Small electronics shops, repair benches and school workshops solder the same plug, cable or small board some hundreds of times a day. By hand the heat, solder length and pressure vary from joint to joint. They need a semi-automatic soldering machine for one bench place. The operator lays the part in and gives a command. The machine then brings iron and solder to one joint and clears away. It is reset for a new job with hand tools.

The bench has mains and clean, dry compressed air at 0.4 to 0.6 MPa. Some buyers own a fume extractor with a 28 mm inlet. The iron's tip and all mains enclosures must be earthed. The iron may come down only while the operator holds the command, and a latching stop must cut heat and drives.

The maker is a general machine shop that assembles by hand. Tooling made for this product may cost US$15,000 in all.

| Need | Target or limit |
|---|---|
| Volume | 1,200 a year |
| Catalogue price | under US$1,500 |
| Bench space, without the operator's control or mains lead | 480 wide x 480 deep x 600 mm high |
| Mass | at most 18 kg |
| Mains | 220 V, 250 W |
| Heat at the tip | at least 150 W |
| Pace | 300 joints an hour, 8 hours a day |
| Tip force | 0.5 kg (5 N) available; under 7 N while joint height varies by 4 mm |
| Iron lift off the joint | at least 35 mm |
| Setting range, solder still reaching the tip | 25 mm across, 15 mm front to back, 15 degrees of tilt each way |
| Solder | 1.0 mm cored wire, 500 g reels, at least 40 mm/s |

# The design

**What the joint asks of the machine**

The job needs two iron positions, up and down, and a gentle, repeatable touch. I put the moving head, with iron and hose, at about 0.9 kg, so lifting it takes 9 N. The joint sees about 6 N. The structure must also survive a part laid in too high, when the whole drive force lands on the tip.

**Air for the stroke, a spring for the touch**

A motor and screw could stop the head anywhere, but two positions don't use that, and another motor, driver and brake would add to the price. Shop air is there already, so a through-rod cylinder of 20 mm bore, 8 mm rod and 50 mm stroke drives the head. Its area is π/4 x (20² - 8²) = 264 mm². At 0.12 MPa it gives 32 N either way, against 9 N of weight.

Air alone can't set the touch. At 0.05 MPa, the lowest setting of the small regulators, it gives 13 N, and the weight makes that 22 N, three times the limit. So tip and heater float 6 mm in the iron on a spring of about 0.2 N/mm, pressed 27 mm when fitted. That gives 5.4 N at first touch and 6.6 N at full float. A spring of 0.4 N/mm, pressed 8 mm, would start at 3.2 N and reach 5 N only after 4.5 mm of float. The rest of the drive force goes into a stop collar on the upper rod, which also sets the lower position up to 8 mm higher.

If the float is used up, the tip gets 53 N of air (regulators at their 0.2 MPa limit) plus 9 N of weight, so 62 N. I size the frame for that.

**Stacking to fit the bench**

The control box is 174 mm wide and the iron's power station 146 mm. The column, feeder and work need another 176 mm beside them. Side by side that is 496 mm, over the 480 mm limit. The station therefore stands on the box, in front of a bent stop that keeps it from being pushed off the rear.

The base is a 380 x 350 x 4.76 mm steel plate of 5.0 kg. At 8 mm it would weigh 8.4 kg and take the complete machine past 18 kg.

**Column, rail and arm**

The column is 6061 bar, 56 x 12.7 mm, with a foot block behind it. The iron hangs up to 116 mm in front of it, so 62 N puts about 7.6 N m into the column. That is about 8 MPa across the slots and a rail hole.

One low carriage on a 15 mm rail guides the head. The same force acts up to 108 mm in front of the ball rows. Spread over only 26 mm, that couple is 258 N, and the iron's sideways offset of up to 86 mm adds 205 N, against a 7.8 kN rating. A floating joint in a T-slot keeps side load off the cylinder rod.

From the carriage, a cross bar slides 32 mm sideways, an arm slides 24 mm front to back, and a pivot tilts the iron 30 degrees each way. Screws lock all three.

**Bringing solder to the tip**

A needle fixed to the head would stay beside the tip as it rises and could drag solder off the joint. The needle gets its own post, miniature rail and 12 mm bore cylinder, which lifts it 10 mm. The post slides over the same range as the cross bar, so needle and tip stay in line.

A NEMA 17 stepper turns a 12 mm knurled roller directly. At 480 degrees a second it feeds 50 mm/s, and one full step of 1.8 degrees is 0.19 mm of wire. Its rated 0.3 N m would pull 50 N at the roller, so grip sets the limit and not torque. The pinch spring's 5.8 N becomes 5.8 x 48/26 = 10.7 N on the wire.

**Heat, fume and wiring**

The heater is 48 V and 11.5 ohm, so 200 W. Its transformer carries 200 VA for a quarter of the time, which keeps it small enough for the station. The control board passes at most 17 of every 20 mains cycles to the heater, so 170 W. At the full 200 W the machine would draw about 273 W, over the limit.

A 31.75 mm square stainless tube takes the fume about 40 mm above the joint. Its mouth is notched so that the iron passes through, and a thin pipe blows across at the raised tip. A hose leads from the duct to a cuff that fits a 28 mm extractor inlet. Without an extractor the cuff parks on the stop collar, which has eight ports so that the hose isn't closed.

The motor's and sensors' wires leave the box through a gland, and the air tubes to head, needle and blower through a grommet. The iron's lead arches over with slack for the stroke. The leads to the box cover have loops, so the cover can be laid beside the box.

A pedal gives the command and leaves both hands free. They could be under the hot tip, so the head valve may get current only while a guard is closed. Releasing the pedal or pressing the stop button takes current from the head valve, and the head rises. A non-return valve holds it up if the supply air fails.

**Making 1,200 a year**

The base plate is laser-cut. Most structural pieces on it are milled from 6061 bar, mostly plain blocks with holes from few sides. That needs only drilling jigs, where castings would need patterns and still be machined. Box, brackets and feeder frame are cut and bent sheet. Of these, only the louvred cover is punched.

The station's shells are two extrusions with screw ports running their full length, sawn at 13 degrees in front. One moulded bezel covers the sawn edge. Two dies and one small mould are the main dedicated tooling.

Cylinders, rails, motor, valves, controller with touch screen, 24 V supply, driver, heater, tips, hose and pedal are bought.

**Order of assembly and service**

After the feet, column, rail and carriage go on the plate, then cylinder, post, fixture, feeder and duct. The carriage slides onto its rail from above, before the cylinder and its spacer. The iron is built first, clamped to its arm and screwed with it to the cross bar. The box is wired open and closed by its cover, then the station is set on top and plugged in. A worn tip comes out after one knurled nut.

**Check against the brief**

- **Bench space:** met as drawn, to be checked with the guard and the longer station. About 416 mm wide with the post at its far setting, 430 mm deep and 540 mm high over the hose.
- **Mass:** met without the changes below. About 15 kg, or about 16 kg with pedal, hose and full reel. The larger transformer, longer station and guard must fit into the 2 kg left, which is to be weighed.
- **Mains:** 220 V met. 250 W isn't shown yet, because this sum passes by only 12 W. With 15% lost on the way, the heater's 170 W draw 200 W. The 24 V parts take about 30 W, which draws 35 W, and the control board takes 3 W. That makes 238 W. The losses are an estimate, and only 20 W may be lost between heater and tip, so draw and heat are to be tested together. The new transformer and its bridge may lose at most 42 W at 170 W, which has to be settled when it is chosen.
- **Heat:** missed in steady work, to be tested in bursts. The heater gives 170 W in bursts, and 50 W on average at the transformer's 25% duty; how much reaches the tip isn't known yet. It needs a transformer for continuous duty, which is larger and heavier, and station shells sawn longer to hold it.
- **Pace:** to be tested with the guard, which must open and close within the 12 s for each joint. The transformer's 25% duty is the likely limit.
- **Tip force:** met at the spring's nominal load, not shown with its tolerance, and to be measured at the tip. It gives 5.4 to 6.2 N over the 4 mm of height variation, and 6.6 N at full float. A spring 10% off, which is usual, gives 4.9 N at first touch or 6.8 N after 4 mm, and tip and heater add 0.2 N of weight. That reaches the 7 N limit, so the spring needs a closer load tolerance. A part that uses up the 6 mm of float takes up to 62 N.
- **Lift:** met. 50 mm, or 36 mm with the collar at its highest stop and the float used up.
- **Setting range:** across 32 mm with the iron upright, met. Front to back the needle follows 9 mm forward and 12 mm back, met. I estimate that the needle can follow about 18 degrees of tilt, to be tested. At 15 degrees the tip swings 26 mm aside, which leaves 6 mm for setting across, so the fixture must bring the joint there. Screws or nuts hold every setting, so hand tools are enough. A tilted iron needs the duct drawn back and loses its tip blower.
- **Solder:** 50 mm/s, met by speed; slip on cored wire is to be tested.
- **Earthing:** provided for tip and enclosures; resistance to be tested.
- **Hold-to-run and stop:** both provided while the air is on. The stop button is on the box's front below the screen, beside the valves. On the rear panel it would be out of the operator's sight. The pedal is the quick way to stop the head.
- **Price and tooling:** not costed. The air-driven head, milled bar and single mould serve them, but parts, labour, dies, mould and jigs have to be costed before release, with the changes below.

Other weak spots remain. The needle stays low over the work even when lifted, so parts go in from the front. The head has no brake, so with the air off it stays up only as long as the valves don't leak. A lifting spring must hold it, with 12 N at the top of the stroke, because the 9 N of weight is an estimate. Without an extractor, the hose vents unfiltered into the room. Buyers who have none get a bought filter with a fan and a 28 mm inlet for the cuff, at extra cost, and the instructions forbid soldering without one.

The model below doesn't have these three changes yet, and all hold up its release:

- **Safety:** guard and lifting spring, both missed. How the guard opens for part and cable, and how its switch cuts the head valve's current, have to be worked out. The lifting spring pulls harder as the head goes down and takes from the 32 N of drive. Its rate, its place and its life at 2,400 strokes a day have to be worked out.
- **Performance:** transformer with longer station. Its size, cooling and wiring, and how the longer station stands on the box, have to be worked out.

design.py (build123d, millimetres) builds the pieces and their assembly, and ends with product, the parts list, where each made piece names the folder of its shop programs. Its other words: bodies: what moves as one, the first standing still; joins: how the copies of a body hold; joints: a tree, each at 0 in the pose drawn; stops: copies that meet at the end of a range; couples: gears, screws, belts and cables; springs: their two ends; cables: drawn only; order: each copy with the way it comes from, and how far; show: about six seconds of the product at work; yearly: how many are made in a year; spec: the ratings, loads, sizes and flows of such a product; drives: what moves each axis; tools: tool points with their payload. Part 1 of 4:

FILE: design.py
"""Semi-automatic soldering station robot. x runs from the plate's front edge to the rear, y from its right edge to the left."""
import functools
from math import acos, asin, cos, degrees, pi, radians, sin, tan

from build123d import *


X, Y, Z = Vector(1, 0, 0), Vector(0, 1, 0), Vector(0, 0, 1)
PITCH = {3: 0.5, 4: 0.7, 5: 0.8, 6: 1.0, 8: 1.25, 10: 1.5}
FINE = 1.0
CLEAR = {3: 3.4, 4: 4.5, 5: 5.5, 6: 6.6}
COUNTERBORE = {3: 6, 4: 8, 5: 9.5}
CLINCH_HOLE, STANDOFF_HOLE, STANDOFF_H = 5.4, 4.2, 8
PIN_GRIP = 0.02  # holes for m6 pins are reamed this much under
DOWEL_D, DOWEL_PLAY = 4, 0.03
DOWEL_FLOAT = 1  # the column's second dowel stands in a slot of the plate, so their distance is free
G18, G18_PITCH = 9.728, 0.907  # ISO 228 G1/8

# Base plate
DECK = 25
PLATE_L, PLATE_W, PLATE_T, PLATE_R = 380, 350, 4.76, 4
PLATE_CHAMFER = 0.4
FEET = [(56, 36), (56, PLATE_W - 36), (323, 15), (323, PLATE_W - 15)]
FOOT_SEAT = 5.4
SPARE_HOLES = [(40, 8), (40, 19), (117, 215), (134, 215), (117, 233), (134, 233)]
SPARE_SLOTS = [(95, 21, 17), (95, 42, 17), (91, 171, 28)]  # middle, and length between centres
SPARE_D = 5

# Column, rail and head cylinder
AXIS_Y, STROKE = 203.5, 50
COLUMN_X, COLUMN_T, COLUMN_W, COLUMN_H = 195, 12.7, 56, 246
COLUMN_SLOT_Y, COLUMN_SLOT_W, COLUMN_SLOT_Z = 17, 5.5, (41, 125)
COLUMN_BOLT_Y, COLUMN_PIN_Y, COLUMN_PIN_IN, SPACER_PIN_Y, SPACER_PIN_IN = 18, 9, 8, 20, 6  # the runner goes onto its rail between the spacer's dowels
HEEL_L, HEEL_H, HEEL_BOLT_Y, HEEL_BOLT_Z, HEEL_SEAT = 25, 27, 7, 17, 18.5
RAIL_Z, RAIL_L, RAIL_W, RAIL_H, RAIL_SEAT = 54, 196, 15, 12.5, 7.2  # size 15 profile rail, low carriage
RAIL_BED, BED_PLAY, BED_R = 1, 0.3, 3.5  # the rail is pushed against the right shoulder of its bed
RAIL_X = COLUMN_X + RAIL_BED
RAIL_HOLES = [10 + 60 * k for k in range(4)]
RUNNER_H, RUNNER_PITCH, RUNNER_Z = 24, 26, 208
CYL_X, CYL_Z, CYL_T, CYL_W, CYL_H = 168, 253, 26, 45, 118
CYL_BORE, ROD_D, ROD_END = 20, 8, 6
HEAD_MPA = (0.12, 0.2)  # as its two regulators are set, and the most that they give
CYL_BOLT_Y, CYL_BOLT_Z, CYL_SINK, CYL_PORTS = 10, 9.5, 5.5, (22, 98)
ROD_SHOULDER, ROD_TOP = -2.5, 202
SPACER_T, SPACER_H = COLUMN_X - CYL_X - CYL_T / 2, 17
COLLAR_D, COLLAR_H, COLLAR_Z = 28, 20, CYL_Z + CYL_H + STROKE
COLLAR_SKIRT = 8  # runs down over the plain rod to shorten the stroke, so no thread enters the seal
COLLAR_PORTS, COLLAR_PORT_D, COLLAR_PORT_CIRCLE = 8, 6, 19.5  # they keep the hose open while its cuff sits on the collar
COLLAR_NOSE_D, COLLAR_NOSE_H, COLLAR_LIP_D, CUFF_SEAT = 13, 3, 31, 4  # nose and lip hold ports and cuff clear of the cylinder with the head down
REED_Z = 35  # the piston's magnet with the head down

# Head
CARRIAGE_T, CARRIAGE_W, CARRIAGE_LOW, CARRIAGE_TOP, CARRIAGE_SINK = 12, 63, -27, 39, 5
CARRIAGE_X = RAIL_X - RUNNER_H - CARRIAGE_T
NECK_W, NECK_H, NECK_PLAY, TEE_W, TEE_H = 11.6, 4, 0.3, 20.5, 5.6
BAR_T, BAR_H, BAR_ENDS, BAR_Z, BAR_SINK = 19, 16, (-35.5, 75.5), 206, 5.5
BAR_X, BAR_BOLTS, CROSS_RANGE = CARRIAGE_X - BAR_T, (0, 24), (-5, 27)
SLOT_PLAY = 0.25
IRON_X, IRON_Y, TIP_Z, PIVOT_Z = 91, 262.5, 120, 220
CLAMP_W, CLAMP_H, CLAMP_GAP, CLAMP_FRONT, CLAMP_REAR, CLAMP_BOLT_Y, CLAMP_SINK = 43, 16, 1, 13.5, 23, 15, 5
ARM_X, ARM_L, ARM_W, ARM_H, REACH = IRON_X + CLAMP_REAR, 70, 19, 14, 12
ARM_BOLT_X = BAR_X + BAR_T / 2
PIVOT_D, PIVOT_IN, PIVOT_L, PIVOT_FLAT, PIVOT_NOTCH, TILT = 8, 9, 14, 2, 3.6, 30
TILT_SCREW_X, TILT_PIN_X, TILT_PIN_D = 5, 10, 2.5
TILT_PIN_Y = TILT_PIN_D / 2 + PIVOT_D / 2 * cos(acos(2 * PIVOT_FLAT / PIVOT_D) - radians(TILT))

# Iron: outlines as (diameter, height above the tip)
GRIP_D = 19
GRIP_OUT = [(18.2, 92), (GRIP_D, 92.4), (GRIP_D, 191), (17, 192)]
GRIP_IN = [(14, 92), (14, 104), (13, 104), (13, 183), (10, 183), (10, 192)]
BARREL_OUT = [(14, 50), (14.6, 50.3), (14.6, 52), (16, 52.7), (16, 60.5), (14.4, 60.5), (14.4, 62.5), (19, 62.5), (19, 65), (16, 66.5),
              (16, 92), (12.4, 92), (12.4, 94), (14, 94), (14, 101.3), (12.6, 102)]
HEATER_TOP, TIP_FLOAT, GUIDE_BORE, SPRING_SEATS = 48, 6, 9, (80, 99)
BARREL_IN = [(10.5, 50), (10.5, HEATER_TOP + TIP_FLOAT), (GUIDE_BORE, HEATER_TOP + TIP_FLOAT), (GUIDE_BORE, 90), (8.8, 90), (8.8, SPRING_SEATS[1]), (7, SPRING_SEATS[1]), (7, 102)]
VENT_W, VENT_Z = 3, (78, 87)
NUT_OUT = [(16.5, 46), (20.5, 49), (20.5, 61.5), (19.5, 62)]
NUT_IN = [(13.5, 46), (13.5, 48), (15, 48), (15, 51), (16, 51), (16, 62)]
SLEEVE_OUT = [(11, 20), (13, 21.5), (13, 48), (14.8, 48), (14.8, 50)]
SLEEVE_IN = [(6, 20), (6, 22), (10.5, 22), (10.5, 50)]
EARTH_SPRING = dict(wire=0.6, outer=8.4, active_coils=12, free_length=46, fitted_length=SPRING_SEATS[1] - SPRING_SEATS[0])  # 5.4 to 6.6 N, behind the vent
TUBE_D, TUBE_TOP, STEM_D, STEM_TOP, SENSOR_D, SENSOR_END = 6.5, 103, 5.9, 108, 2, 14
HEATER_VOLTS, HEATER_OHMS = 48, 11.5
TAG_L, TAG_W, TAG_T, TAG_Z = 50, 10, 1.0, 104  # the iron's terminal board

# Post, fume duct and blow pipe
POST_X, POST_T, POST_SIDES = 147.5, 9.5, (-25.5, 32.5)
POST_TOE, POST_BOLTS, POST_PINS, POST_PIN_D, POST_PIN_IN, POST_SLOT_W = 61, (-17, 31), (-9, 17), 5, 6, 5.3  # it is set along a slot under its foot
WINDOW_Y, WINDOW_Z, WINDOW_R = (-8.5, 19.5), (9, 79), 8
DUCT_X, DUCT_L, DUCT_S, DUCT_WALL, DUCT_R, DUCT_FLOOR = 84, 150, 31.75, 1.6, 3.2, 85.5
DUCT_PARK = REACH + 29  # drawn back so far, duct and pipe stand behind a tilted iron at any reach
DUCT_PLAY = 0.5  # twice the drawn tube's tolerance
DUCT_Z, POST_H = DECK + DUCT_FLOOR + DUCT_S / 2, DUCT_FLOOR + DUCT_S + DUCT_PLAY
NOTCH_W, NOTCH_X = 24, 15
STRAP_T, STRAP_BOLTS = 2.28, (-20.75, 27.75)
PIPE_D, PIPE_WALL, PIPE_R, PIPE_ACROSS, PIPE_BACK, PIPE_TAIL = 4, 0.5, 8, 38, 110, 18
PIPE_AT, PIPE_JET = (-8, (DUCT_S + PIPE_D) / 2, -10), 20
JET_D, JET_RISE = 1.2, 30  # aimed up at the tip
CLIP_W, CLIP_RISE = 8, 8
CLIP_X = (POST_X - DUCT_X - DUCT_PARK - CLIP_W / 2, POST_X + POST_T - DUCT_X + REACH + CLIP_W / 2)  # each meets the post at an end of the duct's travel
UNION_GRIP, UNION_KNEE, UNION_LEG = 9, 12, 16
LINE_VALVES, LINE_VALVE_L = [((230, 322, 137), -X), ((240, 325, 221), -Z)], 42
SPIGOT_D, SPIGOT_BORE, SPIGOT_L, SPIGOT_FLANGE, SPIGOT_PLUG = 28, 20, 18, 3, 12

# Fixture
FIXTURE_W, FIXTURE_H, FIXTURE_Y, FIXTURE_TOE, FIXTURE_SOLE = 29, 44, (-10.5, 6), -60.5, 7
FIXTURE_BOLT_X, FIXTURE_BOLT_Y, FIXTURE_SINK, FIXTURE_SINK_W, FIXTURE_RANGE = 7.75, -26.5, 2.5, 8.5, (-6, 24)
NEST_HOLES = (28, 39)

# Nozzle lift
MINI_Y, MINI_Z, MINI_L, MINI_H, MINI_HOLES = 287, 26, 50, 10, (5, 25, 45)  # size 9 miniature rail
MINI_RUNNER_Z, MINI_PITCH = 41, (15, 10)
LIFT_Y, LIFT_T, LIFT_S, LIFT_H, LIFT_ROD, LIFT_BOLT, LIFT_STROKE = 311.5, 29, 25, 27, 33, 7.75, 10
LIFT_X = POST_X - LIFT_T / 2
LIFT_PORTS = [(-5.5, 20), (5.5, 7)]
SLIDE_T, SLIDE_W, SLIDE_LOW, SLIDE_TOP, SLIDE_WING, SLIDE_SINK = 19, 24, -10, 24, 30, 5.5
SLIDE_X, SLIDE_SIDE = POST_X - MINI_H - SLIDE_T, MINI_Y - SLIDE_W / 2
WING_LOW = DECK + LIFT_ROD - MINI_RUNNER_Z
STAND_T, STAND_W, STAND_Z, STAND_SLOT, STAND_BOLT = 4.76, 20, (-7, 43), (2, 20.5), 10
NEEDLE_Z, NEEDLE_DIP, NEEDLE_D, NEEDLE_RISE, NEEDLE_SWING = 76, 8, 6, (-6, 8.3), (-15, 57)
NEEDLE_NUT, NEEDLE_THREAD, NEEDLE_END = 15, 4, 23  # the collet nut on the guide tube
SWIVEL_D, SWIVEL_STUD, SWIVEL_THREAD = 12, 5, (3, 12.5)  # the thread runs out inside the plate, with no neck at the shoulder
SWIVEL_OUT = [(11, -15.5), (SWIVEL_D, -15), (SWIVEL_D, 0), (SWIVEL_STUD, 0), (SWIVEL_STUD, 12), (4, SWIVEL_THREAD[1])]
SWIVEL_X, SWIVEL_Y = 128, SLIDE_SIDE - STAND_T

# Wire feeder, about the motor's axis on the frame's roller side
FEEDER = Vector(305, 261.5, 56)
FRAME_T, FRAME_L, FRAME_TOP, FRAME_LIP, FRAME_BOLT = 2.28, 74, 35, 26, (20, 14)
MOTOR_PITCH, MOTOR_PILOT = 31, 22.4  # NEMA 17
WIRE_D, WIRE_Y, ROLLER_D = 1, 13.3, 12
KNURL_BITE = 0.04
WIRE_Z = (ROLLER_D + WIRE_D) / 2 - KNURL_BITE
ROLLER_OUT = [(11.2, -4), (ROLLER_D, -3.6), (ROLLER_D, 8.6), (11.2, 9)]
ROLLER_IN, ROLLER_SCREW = [(5.03, -4), (5.03, 9)], 5.5
IDLER_ROOT = 15.4
IDLER_OUT = [(15.4, -3), (16, -2.7), (16, -0.75), (IDLER_ROOT, -0.75), (IDLER_ROOT, 0.75), (16, 0.75), (16, 2.7), (15.4, 3)]
IDLER_IN = [(9.99, -3), (9.99, 2), (8.6, 2), (8.6, 3)]  # N7 seat of a 623 bearing
LEVER_Z = WIRE_Z + (WIRE_D + IDLER_ROOT) / 2
LEVER_ARM, LEVER_W, LEVER_T, LEVER_Y, SPIKE_X, PINCH_X, PINCH_SEAT, PINCH_SEAT_D = 26, 10, 7.8, 2, 14, 22, 3, 5.5
PINCH_SPRING = dict(wire=0.6, outer=5, active_coils=8, free_length=15.5, fitted_length=12)
PINCH_LIFT = 2
PRESSER_OUT = [(2.6, -10), (3.2, -9.7), (3.2, 0), (4.6, 0), (5, 0.2), (5, 12), (3.8, 12), (3.8, 14), (10, 14), (10, 19), (9, 19.5)]
GUIDE_OUT = [(3.6, -26), (6, -22), (6, -2), (11, -2), (11, 0), (6.6, 0), (6.6, 2), (8, 2), (8, 8.8), (6.6, 9.5)]
GUIDE_D, GUIDE_MOUTHS, GUIDE_CONE = 1.8, (3, 4.5), 60  # one plain bore, with a cone at each end
GUIDE_SINKS = [(d - GUIDE_D) / 2 / tan(radians(GUIDE_CONE / 2)) for d in GUIDE_MOUTHS]
GUIDE_IN = [(GUIDE_MOUTHS[0], GUIDE_OUT[0][1]), (GUIDE_D, GUIDE_OUT[0][1] + GUIDE_SINKS[0]), (GUIDE_D, GUIDE_OUT[-1][1] - GUIDE_SINKS[1]), (GUIDE_MOUTHS[1], GUIDE_OUT[-1][1])]
COUPLING_L = 21

# Control box, about its front right bottom corner
BOX = Vector(180, 0, DECK)
BOX_L, BOX_W, BOX_H, BOX_T, LIP, LIP_HOLE, LIP_END = 200, 174, 203, 1.52, 16, 9, 20  # the gauge is stiff enough to be tumbled
RELIEF_W, RELIEF_L = 1.6, 3.6  # beside the lips' bends
EDGE_SCREWS = (12, 101.5, 191)
TOP_SCREWS, FLOOR_SCREWS = (35, 150), [(35, BOX_W - 9), (165, BOX_W - 9), (BOX_L - 9, 50), (BOX_L - 9, 140)]
SCREEN_AT, SCREEN_W, SCREEN_H, SCREEN_CUT, SCREEN_DEEP, SCREEN_CLAMP = (89, 141), 157, 98, (147, 88), 34, 36
LOUVRE_X, LOUVRE_L, LOUVRE_W, LOUVRE_H, LOUVRE_Z = 102, 81, 11, 5, (106, 124, 142)
DRIVER_X, DRIVER_Z = (51, 152), 101
COVER_HOLES, COVER_HOLE_D = [(51, 159), (152, 159), (176, 159), (176, 101)], 4.5
STOP_X, STOP_END, STOP_H, STOP_T, STOP_SCREWS = 166, 221, 22, 1.52, [(176, 22), (176, 148)]
STOP_HOLES, STOP_HOLE_D = [(y, 8) for y in (21, BOX_W - 21)], 3.5
SUPPLY_AT, SUPPLY_HOLES = (92, 133), [(-26, 0), (29, 0)]  # two M3 at 55
IO_AT, IO_SIZE, IO_PITCH, BOARD_T = (82, 52), (100, 64), (90, 54), 1.6
GROMMETS, GROMMET_HOLE, GLAND_HOLE = [(158, 95), (158, 50)], 16, 20.4  # a grommet for the air, an M20 gland for the wires
INLET_AT, INLET_CUT, INLET_PITCH = (108, 75), (27.5, 47.5), 40  # IEC 60320 C14
OUTLET_AT, OUTLET_CUT = (70, 165), (32.5, 24.8)  # IEC 60320 C13
BUTTON_AT, BUTTON_HOLE = (26, 46), 22.3  # on the front below the screen, beside the valves
PEDAL_SOCKET_AT, AIR_AT = (54, 38), (24, 147)  # GX12, M14
EARTH_AT, WALL_EARTH_AT, STATION_EARTH_AT = (66, 60), (170, 140), (56, 22)  # M4 studs
PLATE_EARTH_AT, COVER_EARTH_AT, SHELL_EARTH_AT, UPPER_EARTH_AT, FACE_EARTH_AT = (358, 84), (150, 60), (196, -56), (120, 50), (-12, 18)
EARTH_BAR_AT, STATION_BAR_AT, EARTH_BAR_PITCH, EARTH_WAYS = (112, 135), (-10, 42), 66, [8 * k for k in range(-3, 4)]
AIR_OUT, AIR_DIP = 22, 20
MANIFOLD_AT, MANIFOLD_SIZE, MANIFOLD_BOLT, VALVE_PITCH = (280, 85), (60, 80, 20), 34, 19
EXHAUST_X, EXHAUST_OUT, EXHAUST_DROP, EXHAUST_HOLE, CHECK_L, REDUCER_H = 13, 11, 14, 14, 18, 30
VALVE_H, VALVE_PORT, VALVE_BOLTS = 27, 9.5, [(-22, -5), (22, 5)]

# Rear bracket with regulator and spool
BRACKET_T, BRACKET_X, BRACKET_Z, BRACKET_WAIST, BRACKET_NECK, BRACKET_LIP = 3.04, (228, 354), (198, 303), 230, 36, 50
BRACKET_BOLTS = [(244, 216), (296, 208)]
REGULATOR_AT, REGULATOR_S, GAUGE_Z = (246, 205), 28, 21
SPOOL_AT, SPOOL_W, SPOOL_Y, AXLE_THREAD = (340, 217), 50, 10, 9
AXLE_OUT = [(13, 0), (14, 0.5), (14, SPOOL_Y), (8, SPOOL_Y), (8, 119), (6, 120)]

# Soldering station, about the middle of its shell's front bottom edge
STATION = Vector(184, 88, 237)
SHELL_L, SHELL_W, SHELL_H, SHELL_R, SHELL_WALL, SHELL_SPLIT, LEAN = 205, 146, 109, 6, 2.4, 41, 13
CROWN_W, CROWN_H = 88, 10
CROWN_R = CROWN_W ** 2 / 8 / CROWN_H + CROWN_H / 2
RIB_PITCH, RIB_GAP, RIB_DEEP = 3, 1.4, 0.6
PORTS, PORT_D = [(y, z) for y in (-68, 68) for z in (5, SHELL_H - 5)], 2.8
PANEL_T, OVERLAY_T = 1.52, 0.25
BEZEL_SKIRT, BEZEL_FRONT, BEZEL_WALL, BEZEL_PLAY, BEZEL_RIM, BEZEL_SEAT, DRAFT = 3.5, 7, 2, 0.5, 10, 4.2, 1.5
BEZEL_BLEND, BEZEL_BAND, BEZEL_EAR = 4.5, 0.5, 12
FACE = Plane(origin=(0, 0, 0), x_dir=-Y, z_dir=(-cos(radians(LEAN)), 0, sin(radians(LEAN))))
KEYS, KEY_SIZE = [(u, 47) for u in (-17, 0, 17)], (13, 6.5)
DISPLAY_AT, DISPLAY_SIZE = (0, 77), (26, 14)
ROCKER_AT, SOCKET_AT = (-46, 26), (48, 25)
CONTROL_AT, CONTROL_PITCH = (0, 69), (108, 48)
CONTROL_SIZE, CONTROL_GAP = (118, 60), 6
POWER_X, POWER_SIZE, POWER_PITCH = 63, (70, 104), (60, 94)
TRANSFORMER_X, TRANSFORMER_PITCH = 136, (54, 72)
STATION_FEET, CORD_AT = [(x, y) for x in (22, 145) for y in (-55, 55)], (54, 45)
FUSE_AT = (56, 74)

# Keyed plugs on the boards, about each board's middle
IO_PLUGS = {"controller": (-22, 25), "driver": (6, 25), "stop": (22, 25), "supply": (34, 25), "blower valve": (-34, -25), "nozzle valve": (-23, -25), "head valve": (-12, -25),
            "pedal": (-1, -25), "head down": (10, -25), "head up": (21, -25), "wire": (33, -25)}
POWER_PLUGS = {"transformer": (27, 0), "iron": (-27, -28), "control": (-28, 5)}
CONTROL_PLUGS = {"transformer": (-36, 23), "power": (-8, 23), "sensor": (24, 23)}
TAG_LEAD = {"HEAT+": (21.5, 2.6), "HEAT-": (21.5, -2.6), "EARTH": (18, 0), "+5V": (14.5, 0), "GND": (11, 0), "TEMP": (7.5, 0)}  # the terminal board's pads
TAG_ELEMENT = {"HEAT+": (-18.5, 2.6), "HEAT-": (-18.5, -2.6), "EARTH": (-15, 0), "TC+": (-11.5, 0), "TC-": (-8, 0)}

# Fume hose and pedal
HOSE_D, HOSE_ROOT, HOSE_BORE, HOSE_PITCH, CUFF_TOP = 37, 33.5, 31.5, 5, 46
LOWER_CUFF_L = 26  # short, so that the hose turns away before the feeder's thumb screw
HOSE_WAY = [(CYL_X, AXIS_Y, COLLAR_Z + CUFF_TOP), (180, 209, 501), (213, 226, 516), (256, 250, 506), (293, 275, 478), (326, 300, 429), (352, 322, 359), (365, 343, 280)]
HOSE_END = Vector(0.08, 0.22, -1).normalized()
HOSE_BIGHT = (340, 315, 146)  # slack for the stroke and for the settings of post and duct
PEDAL, PEDAL_L, PEDAL_W, PEDAL_PIVOT = Vector(78, -66, 0), 83, 80, (12, 13)


# ---------------------------------------------------------------- features

def at(point, way=Z, x_dir=None):
    """A place whose z axis points along way."""
    return Location(Plane(origin=point, x_dir=x_dir, z_dir=way))


def grid(a, b):
    return [(i * a / 2, j * b / 2) for i in (-1, 1) for j in (-1, 1)]


def about(size, middle=0):
    return middle - size / 2, middle + size / 2


def block(xs, ys, zs, mode=Mode.ADD, r=0, along=Axis.Z):
    """A box between these limits; r rounds its edges along one axis."""
    low = [min(v) for v in (xs, ys, zs)]
    box = Solid.make_box(*(max(v) - min(v) for v in (xs, ys, zs)), Plane(origin=low))
    add(box.fillet(r, box.edges().filter_by(along)) if r else box, mode=mode)


def boss(point, way, d, length, mode=Mode.ADD):
    add(Solid.make_cylinder(d / 2, length, Plane(origin=point, z_dir=way)), mode=mode)


def hole(point, way, d, depth):
    boss(point, way, d, depth, Mode.SUBTRACT)


def tapped(point, way, d, depth):
    """A blind thread, with the tap drill three pitches deeper."""
    hole(point, way, d, depth)
    hole(point, way, d - PITCH[d], depth + 3 * PITCH[d])


def reamed(point, way, d, depth):
    """A blind seat for a pin, with the drill a little deeper."""
    hole(point, way, d, depth)
    hole(point, way, round(d - 0.2, 1), depth + 1.5)


def counterbored(point, way, d, depth, sink):
    hole(point, way, CLEAR[d], depth)
    hole(point, way, COUNTERBORE[d], sink)


def slot(a, b, way, width, depth, mode=Mode.SUBTRACT):
    """A slot between the centres a and b."""
    a, b = Vector(a), Vector(b)
    with BuildSketch(Plane(origin=(a + b) / 2, x_dir=b - a, z_dir=way)) as outline:
        SlotCenterToCenter((b - a).length, width)
    extrude(outline.sketch, depth, dir=way, mode=mode)


def hexagon(flats, z0, z1, mode=Mode.ADD):
    with BuildSketch(Plane.XY.offset(z0)) as outline:
        RegularPolygon(flats / 2, 6, major_radius=False)
    extrude(outline.sketch, z1 - z0, mode=mode)


def turned(outside, inside=None):
    """A body of revolution about z, from outlines of (diameter, z)."""
    inside = inside or [(0, outside[0][1]), (0, outside[-1][1])]
    with BuildSketch(Plane.XZ) as half:
        Polygon(*[(d / 2, z) for d, z in outside + inside[::-1]], align=None)
    revolve(half.sketch, Axis.Z)


def flange(a, b, wall, way, length, t):
    """A right-angled bend of inside radius t, with its flange. a to b is the sharp outer corner; wall points along the sheet that it leaves."""
    a, b = Vector(a), Vector(b)
    with BuildSketch(Plane(origin=a, x_dir=wall, z_dir=wall.cross(way))) as section:
        with Locations((2 * t, 2 * t)):
            Circle(2 * t)
            Circle(t, mode=Mode.SUBTRACT)
        Rectangle(2 * t, 2 * t, align=Align.MIN, mode=Mode.INTERSECT)
        with Locations((0, 2 * t)):
            Rectangle(t, length - 2 * t, align=Align.MIN)
    extrude(section.sketch, (b - a).length, dir=(b - a).normalized())


def make_round(outside, inside=None):
    with BuildPart() as piece:
        turned(outside, inside)
    return piece.part


def make_ring(outside, bore, length):
    return make_round([(outside, 0), (outside, length)], [(bore, 0), (bore, length)])


# ---------------------------------------------------------------- base and column

PLATE_HOLES = [  # screws from below
    *[(x, AXIS_Y + s * COLUMN_BOLT_Y, 6) for x in (COLUMN_X + COLUMN_T / 2, COLUMN_X + COLUMN_T + HEEL_L / 2) for s in (-1, 1)],
    *[(FEEDER.X + s * FRAME_BOLT[0], FEEDER.Y + FRAME_BOLT[1], 4) for s in (-1, 1)],
    *[(BOX.X + x, y, 4) for x, y in FLOOR_SCREWS],
    (*PLATE_EARTH_AT, 4)]
PLATE_THREADS = [
    *[(x, y, 4) for x, y in FEET],
    *[(IRON_X + s * FIXTURE_BOLT_X, IRON_Y + FIXTURE_BOLT_Y, 4) for s in (-1, 1)],
    *[(MANIFOLD_AT[0] + s * 24, MANIFOLD_AT[1] + s * MANIFOLD_BOLT, 4) for s in (-1, 1)]]
PLATE_DOWELS = [(COLUMN_X + COLUMN_T / 2, AXIS_Y + s * COLUMN_PIN_Y, DOWEL_D + DOWEL_PLAY) for s in (-1, 1)]
DOWEL_HOLE, DOWEL_SLOT = PLATE_DOWELS[0], [(COLUMN_X + COLUMN_T / 2, y, PLATE_T) for y in about(DOWEL_FLOAT, AXIS_Y + COLUMN_PIN_Y)]
PLATE_VENTS = [(MANIFOLD_AT[0] + s * EXHAUST_X, MANIFOLD_AT[1] + MANIFOLD_SIZE[1] / 2 + EXHAUST_OUT, EXHAUST_HOLE) for s in (-1, 1)]
POST_SLOT = [(POST_X + POST_T / 2, IRON_Y + y + travel, 0) for y, travel in zip(POST_BOLTS, CROSS_RANGE)]


def make_base_plate(chamfered=True):
    with BuildPart() as plate:
        with BuildSketch():
            RectangleRounded(PLATE_L, PLATE_W, PLATE_R, align=Align.MIN)
            with Locations(SPARE_HOLES):
                Circle(SPARE_D / 2, mode=Mode.SUBTRACT)
            for x, y, length in SPARE_SLOTS:
                with Locations((x, y)):
                    SlotCenterToCenter(length, SPARE_D, mode=Mode.SUBTRACT)
        extrude(amount=PLATE_T)
        slot(*POST_SLOT, Z, POST_SLOT_W, PLATE_T)
        if chamfered:  # the rim and the openings that stay free, on both faces
            chamfer(plate.faces().filter_by(Plane.XY).edges(), PLATE_CHAMFER)
        for x, y, d in [(x, y, max(CLEAR[d], SPARE_D)) for x, y, d in PLATE_HOLES] + PLATE_THREADS + [DOWEL_HOLE] + PLATE_VENTS:
            hole((x, y, 0), Z, d, PLATE_T)
        slot(*DOWEL_SLOT, -Z, DOWEL_D + DOWEL_PLAY, PLATE_T)
    return plate.part


BED_Y, BED_Z = (-RAIL_W / 2, RAIL_W / 2 + BED_PLAY), about(RAIL_L + 2 * BED_R, RAIL_Z - DECK + RAIL_L / 2)


def make_column():
    with BuildPart() as column:
        block((0, COLUMN_T), about(COLUMN_W), (0, COLUMN_H))
        block((0, RAIL_BED), BED_Y, BED_Z, Mode.SUBTRACT, BED_R, Axis.X)
        for z in RAIL_HOLES:
            hole((0, 0, RAIL_Z - DECK + z), X, 4, COLUMN_T)
        for s in (-1, 1):
            slot(*[(0, s * COLUMN_SLOT_Y, z) for z in COLUMN_SLOT_Z], X, COLUMN_SLOT_W, COLUMN_T)
            hole((0, s * CYL_BOLT_Y, CYL_Z + CYL_BOLT_Z - DECK), X, 5, COLUMN_T)
            reamed((0, s * SPACER_PIN_Y, CYL_Z + CYL_BOLT_Z - DECK), X, DOWEL_D - PIN_GRIP, SPACER_PIN_IN)
            reamed((COLUMN_T / 2, s * COLUMN_PIN_Y, 0), Z, DOWEL_D - PIN_GRIP, COLUMN_PIN_IN)
            tapped((COLUMN_T / 2, s * COLUMN_BOLT_Y, 0), Z, 6, 14)
            tapped((COLUMN_T, s * HEEL_BOLT_Y, HEEL_BOLT_Z), -X, 5, 8)
    return column.part


def make_foot_block():
    with BuildPart() as heel:
        block((0, HEEL_L), about(COLUMN_W), (0, HEEL_H))
        for s in (-1, 1):
            counterbored((HEEL_L, s * HEEL_BOLT_Y, HEEL_BOLT_Z), -X, 5, HEEL_L, HEEL_L - HEEL_SEAT)
            tapped((HEEL_L / 2, s * COLUMN_BOLT_Y, 0), Z, 6, 14)
    return heel.part


def make_cylinder_spacer():
    with BuildPart() as spacer:
        block((0, SPACER_T), about(COLUMN_W), about(SPACER_H))
        for s in (-1, 1):
            hole((0, s * CYL_BOLT_Y, 0), X, CLEAR[5], SPACER_T)
            hole((0, s * SPACER_PIN_Y, 0), X, DOWEL_D + DOWEL_PLAY, SPACER_T)
    return spacer.part


COLLAR_OUT = [(COLLAR_NOSE_D - 0.4, 0), (COLLAR_NOSE_D, 0.2), (COLLAR_NOSE_D, COLLAR_NOSE_H), (COLLAR_LIP_D, COLLAR_NOSE_H), (COLLAR_LIP_D, CUFF_SEAT),
              (COLLAR_D, CUFF_SEAT), (COLLAR_D, COLLAR_H - 1), (COLLAR_D - 0.8, COLLAR_H)]
COLLAR_IN = [(ROD_D + 0.5, 0), (ROD_D + 0.5, COLLAR_SKIRT), (ROD_D, COLLAR_SKIRT), (ROD_D, COLLAR_H)]


def make_stop_collar():
    with BuildPart() as collar:
        turned(COLLAR_OUT, COLLAR_IN)
        with PolarLocations(COLLAR_PORT_CIRCLE / 2, COLLAR_PORTS):
            Hole(COLLAR_PORT_D / 2)
    return collar.part


# ---------------------------------------------------------------- head

def make_carriage_plate():
    with BuildPart() as plate:
        block((0, CARRIAGE_T), about(CARRIAGE_W), (CARRIAGE_LOW, CARRIAGE_TOP))
        roof = CARRIAGE_TOP - NECK_H
        block((0, CARRIAGE_T), about(NECK_W), (roof, CARRIAGE_TOP), Mode.SUBTRACT)
        block((0, CARRIAGE_T), about(TEE_W), (roof - TEE_H, roof), Mode.SUBTRACT, 1.8, Axis.X)  # T-slot of the floating joint
        for y, z in grid(RUNNER_PITCH, RUNNER_PITCH):
            counterbored((0, y, z), X, 4, CARRIAGE_T, CARRIAGE_SINK)
        for y in (-BAR_BOLTS[1], *BAR_BOLTS):
            hole((0, y, BAR_Z - RUNNER_Z), X, 5, CARRIAGE_T)
    return plate.part


BAR_SLOT = [(0, BAR_BOLTS[0] - CROSS_RANGE[1] + SLOT_PLAY, 0), (0, BAR_BOLTS[1] - CROSS_RANGE[0] - SLOT_PLAY, 0)]
ARM_SEAT_Y, ARM_SEAT_Z = about(ARM_W + 0.15, IRON_Y - AXIS_Y), PIVOT_Z - ARM_H / 2 - BAR_Z


def make_cross_bar():
    with BuildPart() as bar:
        block((0, BAR_T), BAR_ENDS, about(BAR_H))
        slot(*BAR_SLOT, X, CLEAR[5], BAR_T)
        slot(*BAR_SLOT, X, COUNTERBORE[5], BAR_SINK)
        block((0, BAR_T), ARM_SEAT_Y, (ARM_SEAT_Z, BAR_H), Mode.SUBTRACT)  # keeps the arm square
        hole((BAR_T / 2, IRON_Y - AXIS_Y, -BAR_H / 2), Z, 5, BAR_H)
    return bar.part


ARM_SLOT = [(ARM_BOLT_X - ARM_X + s * (REACH - SLOT_PLAY), 0, ARM_H / 2) for s in (-1, 1)]


def make_arm():
    with BuildPart() as arm:
        block((0, ARM_L), about(ARM_W), about(ARM_H))
        slot(*ARM_SLOT, -Z, CLEAR[5], ARM_H)
        hole((0, 0, 0), X, PIVOT_D, PIVOT_L + 0.5)
        hole((0, 0, 0), X, PIVOT_D - 0.2, PIVOT_L + 1.5)
        hole((TILT_SCREW_X, 0, 0), -Y, 4, ARM_W)
        hole((TILT_PIN_X, TILT_PIN_Y, -ARM_H / 2), Z, TILT_PIN_D - PIN_GRIP, ARM_H)
    return arm.part


def make_clamp_body():
    with BuildPart() as body:
        block((CLAMP_GAP / 2, CLAMP_REAR), about(CLAMP_W), about(CLAMP_H))
        Cylinder(GRIP_D / 2, CLAMP_H, mode=Mode.SUBTRACT)
        for s in (-1, 1):
            tapped((CLAMP_GAP / 2, s * CLAMP_BOLT_Y, 0), X, 4, 13)
        hole((CLAMP_REAR, 0, 0), -X, PIVOT_D, PIVOT_IN)
        hole((CLAMP_REAR, 0, 0), -X, PIVOT_D - 0.2, PIVOT_IN + 1)
    return body.part


def make_clamp_cap():
    with BuildPart() as cap:
        block((-CLAMP_FRONT, -CLAMP_GAP / 2), about(CLAMP_W), about(CLAMP_H))
        Cylinder(GRIP_D / 2, CLAMP_H, mode=Mode.SUBTRACT)
        for s in (-1, 1):
            counterbored((-CLAMP_FRONT, s * CLAMP_BOLT_Y, 0), X, 4, CLAMP_FRONT, CLAMP_SINK)
    return cap.part


PIVOT_OUT = [(7.4, -PIVOT_IN), (PIVOT_D + 0.03, 1 - PIVOT_IN), (PIVOT_D + 0.03, -0.5), (PIVOT_D - 0.04, -0.2), (PIVOT_D - 0.04, PIVOT_L - 0.5), (7, PIVOT_L)]


def make_pivot_pin():
    with BuildPart() as pin:
        turned(PIVOT_OUT)
        block((PIVOT_FLAT, PIVOT_D), about(PIVOT_D), about(PIVOT_NOTCH, TILT_PIN_X), Mode.SUBTRACT)  # its edges meet the stop pin at full tilt
    return pin.part


def make_iron_grip():
    return make_round(GRIP_OUT, GRIP_IN)


VENT = [(GRIP_D / 2, 0, z) for z in VENT_Z]


def make_iron_barrel():
    with BuildPart() as barrel:
        turned(BARREL_OUT, BARREL_IN)
        slot(*VENT, -X, VENT_W, GRIP_D / 2)
    return barrel.part


def make_iron_nut():
    return make_round(NUT_OUT, NUT_IN)


def make_iron_sleeve():
    return make_round(SLEEVE_OUT, SLEEVE_IN)


def make_spring(sizes):
    return make_ring(sizes["outer"], sizes["outer"] - 2 * sizes["wire"], sizes["fitted_length"])


def make_earth_spring():
    return make_spring(EARTH_SPRING)


def make_pinch_spring():
    return make_spring(PINCH_SPRING)


def make_board(size, pitch=None, t=BOARD_T):
    with BuildPart() as board:
        with BuildSketch():
            Rectangle(*size)
            if pitch:
                with Locations(grid(*pitch)):
                    Circle(1.6, mode=Mode.SUBTRACT)
        extrude(amount=t)
    return board.part


def make_terminal_board():
    return make_board((TAG_L, TAG_W), t=TAG_T)


def make_interface_board():
    return make_board(IO_SIZE, IO_PITCH)


def make_power_board():
    return make_board(POWER_SIZE, POWER_PITCH)


def make_control_board():
    return make_board(CONTROL_SIZE, CONTROL_PITCH)


# ---------------------------------------------------------------- post, duct, fixture and nozzle lift

LIFT_SCREWS = [(LIFT_Y + s * LIFT_BOLT, LIFT_H / 2) for s in (-1, 1)]


def make_post():
    with BuildPart() as post:
        block((0, POST_T), (POST_SIDES[0], POST_TOE), (0, POST_H))
        block((0, POST_T), (POST_SIDES[1], POST_TOE + 10), (LIFT_H, POST_H + 10), Mode.SUBTRACT, 6.5, Axis.X)  # leaves the toe behind the nozzle cylinder
        block((0, POST_T), WINDOW_Y, WINDOW_Z, Mode.SUBTRACT, WINDOW_R, Axis.X)
        block((0, POST_T), (-DUCT_S / 2, DUCT_S / 2 + PIPE_D + DUCT_PLAY / 2), (DUCT_FLOOR, POST_H + 5), Mode.SUBTRACT, 2.6, Axis.X)
        hole((POST_T / 2, 0, DUCT_Z - DECK), Y, 4, POST_SIDES[1])  # the duct's set screw
        for y in STRAP_BOLTS:
            tapped((POST_T / 2, y, POST_H), -Z, 3, 9)
        for y in POST_BOLTS:
            tapped((POST_T / 2, y, 0), Z, 5, 12)
        for y in POST_PINS:
            reamed((POST_T / 2, y, 0), Z, POST_PIN_D - PIN_GRIP, POST_PIN_IN)
        for z in MINI_HOLES:
            hole((0, MINI_Y - IRON_Y, MINI_Z - DECK + z), X, 3, POST_T)
        for y, z in LIFT_SCREWS:  # rail and cylinder share this face, so they run in line
            hole((0, y - IRON_Y, z), X, CLEAR[4], POST_T)
    return post.part


def make_duct_strap():
    with BuildPart() as strap:
        block(about(POST_T), POST_SIDES, (0, STRAP_T), r=1.5)
        for y in STRAP_BOLTS:
            hole((0, y, 0), Z, CLEAR[3], STRAP_T)
    return strap.part


NOTCH = [(x, 0, DUCT_S / 2) for x in (-NOTCH_W / 2, NOTCH_X)]
CLIP_HOLES, SPIGOT_HOLE = [(x, DUCT_S / 2, PIPE_AT[2] + CLIP_RISE) for x in CLIP_X], (DUCT_L - SPIGOT_PLUG / 2, 0, DUCT_S / 2)


def make_fume_duct():
    with BuildPart() as duct:
        with BuildSketch(Plane.YZ):
            RectangleRounded(DUCT_S, DUCT_S, DUCT_R)
            RectangleRounded(DUCT_S - 2 * DUCT_WALL, DUCT_S - 2 * DUCT_WALL, DUCT_R - DUCT_WALL, mode=Mode.SUBTRACT)
        extrude(amount=DUCT_L)
        slot(*NOTCH, -Z, NOTCH_W, DUCT_S)
        for point in CLIP_HOLES:
            hole(point, -Y, 3, DUCT_WALL)
        hole(SPIGOT_HOLE, -Z, CLEAR[3], DUCT_WALL)
    return duct.part


def make_hose_spigot():
    plug = DUCT_S - 2 * DUCT_WALL - DUCT_PLAY
    with BuildPart() as spigot:
        block(about(plug), about(plug), (-SPIGOT_PLUG, 0), r=2.5)
        block(about(DUCT_S), about(DUCT_S), (0, SPIGOT_FLANGE), r=DUCT_R)
        boss((0, 0, SPIGOT_FLANGE), Z, SPIGOT_D, SPIGOT_L)
        Hole(SPIGOT_BORE / 2)
        hole((0, 0, -SPIGOT_PLUG / 2), X, 3, plug)
    return spigot.part


JET, JET_WAY = Vector(0, PIPE_JET - PIPE_ACROSS, 0), Vector(cos(radians(JET_RISE)), 0, sin(radians(JET_RISE)))


def make_blow_pipe():
    with BuildPart() as pipe:
        with BuildLine() as way:
            FilletPolyline((0, -PIPE_ACROSS), (0, 0), (PIPE_BACK, 0), (PIPE_BACK, PIPE_TAIL), radius=PIPE_R)
        with BuildSketch(Plane(origin=(0, -PIPE_ACROSS, 0), z_dir=Y)):
            Circle(PIPE_D / 2)
            Circle(PIPE_D / 2 - PIPE_WALL, mode=Mode.SUBTRACT)
        sweep(path=way.line)
        hole(JET, JET_WAY, JET_D, PIPE_D)
    return pipe.part


FIXTURE_SLOTS = [[(s * FIXTURE_BOLT_X, y, FIXTURE_SOLE) for y in (FIXTURE_BOLT_Y - FIXTURE_RANGE[1] + SLOT_PLAY, FIXTURE_BOLT_Y - FIXTURE_RANGE[0] - SLOT_PLAY)] for s in (-1, 1)]


def make_fixture():
    with BuildPart() as fixture:
        block(about(FIXTURE_W), FIXTURE_Y, (0, FIXTURE_H))
        block(about(FIXTURE_W), (FIXTURE_TOE, FIXTURE_Y[0]), (0, FIXTURE_SOLE))
        for ends in FIXTURE_SLOTS:
            slot(*ends, -Z, CLEAR[4], FIXTURE_SOLE)
            slot(*ends, -Z, FIXTURE_SINK_W, FIXTURE_SINK)
        for z in NEST_HOLES:  # the job's own nest is screwed on here
            tapped((0, FIXTURE_Y[0], z), Y, 4, 9)
    return fixture.part


def make_nozzle_slide():
    with BuildPart() as slide:
        block((0, SLIDE_T), (-SLIDE_W / 2, SLIDE_WING), (SLIDE_LOW, SLIDE_TOP))
        block((0, SLIDE_T), (SLIDE_W / 2 - 0.5, SLIDE_WING + 10), (SLIDE_LOW - 10, WING_LOW), Mode.SUBTRACT, 5, Axis.X)
        for y, z in grid(*MINI_PITCH):
            counterbored((0, y, z), X, 3, SLIDE_T, SLIDE_SINK)
        tapped((SWIVEL_X - SLIDE_X, -SLIDE_W / 2, STAND_BOLT), Y, 4, 9)
        hole((LIFT_X - SLIDE_X, LIFT_Y - MINI_Y, WING_LOW), Z, CLEAR[3], SLIDE_TOP)
    return slide.part


def make_needle_plate():
    with BuildPart() as plate:
        block(about(STAND_W), STAND_Z, (0, STAND_T), r=2)
        slot(*[(0, z, 0) for z in STAND_SLOT], Z, 4.8, STAND_T)
        hole((0, NEEDLE_Z - MINI_RUNNER_Z, 0), Z, SWIVEL_STUD + 0.2, STAND_T)
    return plate.part


def make_needle_swivel():
    with BuildPart() as swivel:
        turned(SWIVEL_OUT)
        hole((-10, 0, IRON_Y - SWIVEL_Y), X, NEEDLE_D + 0.1, 20)
        hole((0, 0, IRON_Y - SWIVEL_Y), -Z, 3, 10)
    return swivel.part


# ---------------------------------------------------------------- wire feeder

def make_feeder_frame():
    t, floor = FRAME_T, DECK - FEEDER.Z
    flat = about(FRAME_L - 4 * t)
    with BuildPart() as frame:
        block(flat, (-t, 0), (floor + 2 * t, FRAME_TOP - 2 * t))
        flange((flat[0], -t, floor), (flat[1], -t, floor), Z, Y, FRAME_LIP, t)
        flange((2 * PINCH_X - flat[1], -t, FRAME_TOP), (flat[1], -t, FRAME_TOP), -Z, Y, 18, t)
        for s in (-1, 1):
            flange(*[(s * FRAME_L / 2, -t, z) for z in about(20, WIRE_Z)], X * -s, Y, FRAME_LIP, t)
            hole((s * FRAME_L / 2, WIRE_Y, WIRE_Z), X * -s, 8.2, t)
            hole((s * FRAME_BOLT[0], FRAME_BOLT[1], floor), Z, CLINCH_HOLE, t)
        hole((0, 0, 0), -Y, MOTOR_PILOT, t)
        for x, z in grid(MOTOR_PITCH, MOTOR_PITCH):
            hole((x, 0, z), -Y, CLEAR[3], t)
        hole((-LEVER_ARM, 0, LEVER_Z), -Y, 4, t)
        hole((PINCH_X, LEVER_Y + LEVER_T / 2, FRAME_TOP), -Z, 5, t)
    return frame.part


def make_pinch_lever():
    with BuildPart() as lever:
        block(about(2 * LEVER_ARM + LEVER_W), (0, LEVER_T), about(LEVER_W), r=3, along=Axis.Y)
        hole((-LEVER_ARM, 0, 0), Y, 5.03, LEVER_T)
        hole((0, 0, 0), Y, 3, LEVER_T)
        hole((SPIKE_X, 0, 0), Y, 4 - PIN_GRIP, LEVER_T)
        hole((PINCH_X, LEVER_T / 2, PINCH_SEAT), Z, PINCH_SEAT_D, LEVER_W)
    return lever.part


def make_drive_roller():
    with BuildPart() as roller:
        turned(ROLLER_OUT, ROLLER_IN)
        hole((0, 0, ROLLER_SCREW), X, 3, ROLLER_D)
    return roller.part


def make_idler_roller():
    return make_round(IDLER_OUT, IDLER_IN)


def make_pressure_screw():
    return make_round(PRESSER_OUT)


def make_wire_guide():
    return make_round(GUIDE_OUT, GUIDE_IN)


def make_spool_axle():
    with BuildPart() as axle:
        turned(AXLE_OUT)
        tapped((0, 0, 0), Z, 4, AXLE_THREAD)
    return axle.part


def make_rear_bracket():
    (x0, x1), (z0, z1), t = BRACKET_X, BRACKET_Z, BRACKET_T
    with BuildPart() as bracket:
        block((0, x1 - x0), (0, t), (0, BRACKET_WAIST - z0), r=3, along=Axis.Y)
        block((0, BRACKET_NECK), (0, t), (10, z1 - z0 - 2 * t))
        flange((0, 0, z1 - z0), (BRACKET_NECK, 0, z1 - z0), -Z, Y, BRACKET_LIP, t)
        hole((REGULATOR_AT[0] - x0, REGULATOR_AT[1] - BOX_W, z1 - z0), -Z, 20.5, t)
        for x, z in (*BRACKET_BOLTS, SPOOL_AT):
            hole((x - x0, 0, z - z0), Y, CLEAR[4], t)
    return bracket.part

# ---------------------------------------------------------------- control box

def make_box_body():
    t, top = BOX_T, BOX_H - BOX_T
    with BuildPart() as body:
        block((2 * t, BOX_L), (BOX_W - t, BOX_W), (0, top))
        flange((0, BOX_W, 0), (0, BOX_W, top), X, -Y, BOX_W - 3 * t, t)
        flange((0, t, 0), (0, t, top - t), Y, X, LIP, t)
        for z, wall in ((0, Z), (top, -Z)):
            block((LIP_END, BOX_L - LIP_END), (BOX_W - t, BOX_W), (z, z + wall.Z * 2 * t), Mode.SUBTRACT)
            for x in (LIP_END - RELIEF_W / 2, BOX_L - LIP_END + RELIEF_W / 2):  # bend reliefs
                slot((x, BOX_W, z), (x, BOX_W, z + wall.Z * RELIEF_L), -Y, RELIEF_W, t)
            flange((LIP_END, BOX_W, z), (BOX_L - LIP_END, BOX_W, z), wall, -Y, LIP, t)
        block((0, t), about(SCREEN_CUT[0], SCREEN_AT[0]), about(SCREEN_CUT[1], SCREEN_AT[1]), Mode.SUBTRACT, 1, Axis.X)
        hole((0, *BUTTON_AT), X, BUTTON_HOLE, t)
        for z in EDGE_SCREWS:
            hole((LIP_HOLE, t, z), Y, CLINCH_HOLE, t)
        for x in TOP_SCREWS:
            hole((x, BOX_W - LIP_HOLE, top), -Z, CLINCH_HOLE, t)
        for x, y in FLOOR_SCREWS[:2]:
            hole((x, y, 0), Z, CLINCH_HOLE, t)
        for x, z, d in [*[(BOX_L - LIP_HOLE, z, CLEAR[4]) for z in EDGE_SCREWS],
                        *[(SUPPLY_AT[0] + x, SUPPLY_AT[1] + z, CLEAR[3]) for x, z in SUPPLY_HOLES],
                        *[(IO_AT[0] + x, IO_AT[1] + z, STANDOFF_HOLE) for x, z in grid(*IO_PITCH)],
                        *[(x - BOX.X, z - DECK, CLINCH_HOLE) for x, z in BRACKET_BOLTS],
                        (*GROMMETS[0], GROMMET_HOLE), (*GROMMETS[1], GLAND_HOLE), (*WALL_EARTH_AT, CLEAR[4]), (SPOOL_AT[0] - BOX.X, SPOOL_AT[1] - DECK, CLEAR[4])]:
            hole((x, BOX_W, z), -Y, d, t)
    return body.part


def make_rear_panel():
    t, top = BOX_T, BOX_H - BOX_T
    with BuildPart() as panel:
        block((-t, 0), (3 * t, BOX_W - 3 * t), (2 * t, top))
        for y, wall in ((t, Y), (BOX_W - t, -Y)):
            flange((0, y, 2 * t), (0, y, top - t), wall, -X, LIP, t)
            for z in EDGE_SCREWS:
                hole((-LIP_HOLE, y, z), wall, CLINCH_HOLE, t)
        flange((0, LIP_END, 0), (0, BOX_W - LIP_END, 0), Z, -X, LIP, t)
        for x, y in FLOOR_SCREWS[2:]:
            hole((x - BOX_L, y, 0), Z, CLINCH_HOLE, t)
        for (y, z), (w, h) in ((INLET_AT, INLET_CUT), (OUTLET_AT, OUTLET_CUT)):
            block((-t, 0), about(w, y), about(h, z), Mode.SUBTRACT, 1, Axis.X)
        for (y, z), d in [(PEDAL_SOCKET_AT, 12.4), (AIR_AT, 14.4), (EARTH_AT, CLEAR[4]),
                          *[((INLET_AT[0] + y, INLET_AT[1]), CLEAR[3]) for y in about(INLET_PITCH)],
                          *[((EARTH_BAR_AT[0] + y, EARTH_BAR_AT[1]), CLEAR[4]) for y in about(EARTH_BAR_PITCH)]]:
            hole((0, y, z), -X, d, t)
    return panel.part


def louvre_hood(z, y):
    """The wedge under a louvre, whose open edge lies at z on the plane y."""
    corners = [(LOUVRE_X + x, y, z + up) for x, up in ((-LOUVRE_L / 2, 0), (LOUVRE_L / 2, 0), (LOUVRE_L / 2, LOUVRE_W), (-LOUVRE_L / 2, LOUVRE_W))]
    corners += [(x, y - LOUVRE_H, z) for x in about(LOUVRE_L - 2 * LOUVRE_H, LOUVRE_X)]
    sides = [(0, 1, 2, 3), (0, 4, 5, 1), (3, 2, 5, 4), (0, 3, 4), (1, 5, 2)]
    return Solid(Shell([Face(Wire.make_polygon([corners[k] for k in side])) for side in sides])).fix()


def make_box_cover(louvres=True):
    t = BOX_T
    with BuildPart() as cover:
        block((0, BOX_L), (0, t), (0, BOX_H - 2 * t))
        flange((0, 0, BOX_H), (BOX_L, 0, BOX_H), -Z, Y, BOX_W, t)
        for x, z in [(x, z) for x in (LIP_HOLE, BOX_L - LIP_HOLE) for z in EDGE_SCREWS] + [(x, DRIVER_Z) for x in DRIVER_X] + COVER_HOLES:
            hole((x, 0, z), Y, COVER_HOLE_D, t)
        for x in TOP_SCREWS:
            hole((x, BOX_W - LIP_HOLE, BOX_H), -Z, COVER_HOLE_D, t)
        hole((*COVER_EARTH_AT, BOX_H), -Z, COVER_HOLE_D, t)
        for x, y in STOP_SCREWS:
            hole((x, y, BOX_H), -Z, CLINCH_HOLE, t)
        for z in LOUVRE_Z if louvres else ():
            add(louvre_hood(z, 0))
            add(louvre_hood(z, t), mode=Mode.SUBTRACT)
    return cover.part


def make_station_stop():
    length, ends = STOP_END - STOP_X, (4, BOX_W - 4)
    with BuildPart() as stop:
        block((0, length - 2 * STOP_T), ends, (0, STOP_T))
        flange(*[(length, y, 0) for y in ends], -X, Z, STOP_H, STOP_T)
        for x, y in STOP_SCREWS:
            hole((x - STOP_X, y, 0), Z, CLEAR[4], STOP_T)
        for y, z in STOP_HOLES:
            hole((length, y, z), -X, STOP_HOLE_D, STOP_T)
    return stop.part


# ---------------------------------------------------------------- soldering station

def station_outline(grow=0.0, stretch=1.0):
    """The station's section with its crown, grown all round; stretch gives it on the leaning face."""
    with BuildSketch() as outline:
        with Locations((0, SHELL_H * stretch / 2)):
            RectangleRounded(SHELL_W + 2 * grow, SHELL_H * stretch + 2 * grow, SHELL_R + grow if grow > -4 else BEZEL_RIM + 1.5 + grow)
        top, r = (SHELL_H + CROWN_H) * stretch + grow, CROWN_R / stretch + grow
        half = (r ** 2 - (r - 12) ** 2) ** 0.5
        with BuildLine():
            ThreePointArc((-half, top - 12), (0, top), (half, top - 12))
            Line((-half, top - 12), (half, top - 12))
        make_face()
    return outline.sketch.face()


@functools.cache
def shell_section(upper):
    inner = SHELL_W / 2 - SHELL_WALL
    with BuildSketch() as section:
        add(station_outline())
        add(station_outline(-SHELL_WALL), mode=Mode.SUBTRACT)
        for y, z in PORTS:  # screw ports, open toward the inside
            sy, sz = (1 if y > 0 else -1), (1 if z > SHELL_SPLIT else -1)
            with Locations((y, z)):
                Circle(3.5)
            with Locations((y + 1.5 * sy, z + 1.5 * sz)):
                Rectangle(3, 3)
            with Locations((y, z)):
                Circle(PORT_D / 2, mode=Mode.SUBTRACT)
            with Locations((y - 1.8 * sy, z - 1.8 * sz)):
                Rectangle(4, 1.5, rotation=45 * sy * sz, mode=Mode.SUBTRACT)
        ribs = [*range(9, SHELL_SPLIT - 1, RIB_PITCH), *range(57, SHELL_H - 9, RIB_PITCH)]
        with Locations([(y, z) for y in about(SHELL_W) for z in ribs]):
            Rectangle(2 * RIB_DEEP, RIB_GAP, mode=Mode.SUBTRACT)
        with Locations((0, SHELL_H + CROWN_H - CROWN_R)):
            with PolarLocations(CROWN_R, 25, 90 - 12 * degrees(RIB_PITCH / CROWN_R), 25 * degrees(RIB_PITCH / CROWN_R)):
                Rectangle(2 * RIB_DEEP, RIB_GAP, mode=Mode.SUBTRACT)
        with Locations((0, SHELL_SPLIT)):
            Rectangle(2 * SHELL_W, SHELL_H, align=(Align.CENTER, Align.MAX if upper else Align.MIN), mode=Mode.SUBTRACT)
        for s in (-1, 1) if upper else ():  # tongues that locate it in the lower shell
            with Locations((s * (inner - 1.3), SHELL_SPLIT)):
                Rectangle(1.6, 5)
            with Locations((s * (inner - 0.5), SHELL_SPLIT + 1.25)):
                Rectangle(2, 2.5)
    return section.sketch.face()


FLOOR_HOLES = [*[(POWER_X + x, y, STANDOFF_HOLE) for x, y in grid(*POWER_PITCH)], *[(TRANSFORMER_X + x, y, CLEAR[4]) for x, y in grid(*TRANSFORMER_PITCH)],
               (*SHELL_EARTH_AT, CLEAR[4])]


def make_shell(upper):
    with BuildPart() as shell:
        extrude(Plane.YZ * shell_section(upper), SHELL_L, dir=X)
        split(bisect_by=FACE, keep=Keep.BOTTOM)
        if upper:
            hole((UPPER_EARTH_AT[0], SHELL_W / 2, UPPER_EARTH_AT[1]), -Y, CLEAR[4], SHELL_WALL)
        else:
            for x, y, d in FLOOR_HOLES:
                hole((x, y, 0), Z, d, SHELL_WALL)
    return shell.part


def make_lower_shell():
    return make_shell(False)


def make_upper_shell():
    return make_shell(True)


def leaning_outline(grow, high):
    """The station's section at this height above the leaning face."""
    stretch = 1 / cos(radians(LEAN))
    return station_outline(grow, stretch).outer_wire().moved(Pos(-high * stretch, 0, 0) * FACE.location)


def drafted(grow, way, low, high, blend=0):
    """A prism of that section between two heights; it widens toward way (1: the rear). blend rounds its front edge."""
    narrow = grow - way * (high - low) * tan(radians(DRAFT))
    prism = Solid.make_loft([leaning_outline(grow, low), leaning_outline(narrow, high)], ruled=True)
    return prism.fillet(blend, prism.faces().sort_by(FACE.location.z_axis)[-1].edges()) if blend else prism


def leaning_slab(low, high):
    return Solid.make_box(400, 400, high - low, Plane(origin=(-200, -150, low))).moved(FACE.location)


@functools.cache
def bezel_room():
    """What the mould's core forms: the seat of the face plate, and the groove between the bezel's two walls."""
    seat, roof = PANEL_T + OVERLAY_T, BEZEL_FRONT - BEZEL_WALL
    with BuildPart() as room:
        add(drafted(BEZEL_PLAY, 1, -BEZEL_SKIRT, roof, BEZEL_BLEND - BEZEL_WALL))
        add(drafted(BEZEL_WALL - BEZEL_RIM, -1, seat, BEZEL_FRONT), mode=Mode.SUBTRACT)
        for y, z in PORTS:
            pad = Solid.make_cone(7.4, 6.6, 30, Plane(origin=(z * tan(radians(LEAN)) - 18, y, z), z_dir=X))
            add(pad & leaning_slab(seat, BEZEL_FRONT), mode=Mode.SUBTRACT)
    return room.part


def bezel_seat(y, z):
    return Vector(z * tan(radians(LEAN)) - BEZEL_SEAT / cos(radians(LEAN)), y, z)


def make_bezel():
    room = bezel_room()
    with BuildPart() as bezel:
        add(drafted(BEZEL_PLAY + BEZEL_WALL, 1, -BEZEL_SKIRT, BEZEL_FRONT, BEZEL_BLEND))
        add(drafted(BEZEL_PLAY + BEZEL_WALL + BEZEL_BAND, 1, -BEZEL_SKIRT, 0))
        for y, z in PORTS:  # a round ear at each screw
            ear = Solid.make_cone(BEZEL_EAR / 2 + 0.2, BEZEL_EAR / 2 - 0.2, 12, Plane(origin=bezel_seat(y, z) + X * 6, z_dir=-X))
            add(ear & leaning_slab(1, BEZEL_FRONT))
        add(room, mode=Mode.SUBTRACT)
        add(drafted(-BEZEL_RIM, -1, 0, BEZEL_FRONT + 1), mode=Mode.SUBTRACT)
        for y, z in PORTS:
            add(Solid.make_cone(3.5, 3.7, 8, Plane(origin=bezel_seat(y, z), z_dir=-X)), mode=Mode.SUBTRACT)
            hole(bezel_seat(y, z), X, 3.8, 5)
    return bezel.part
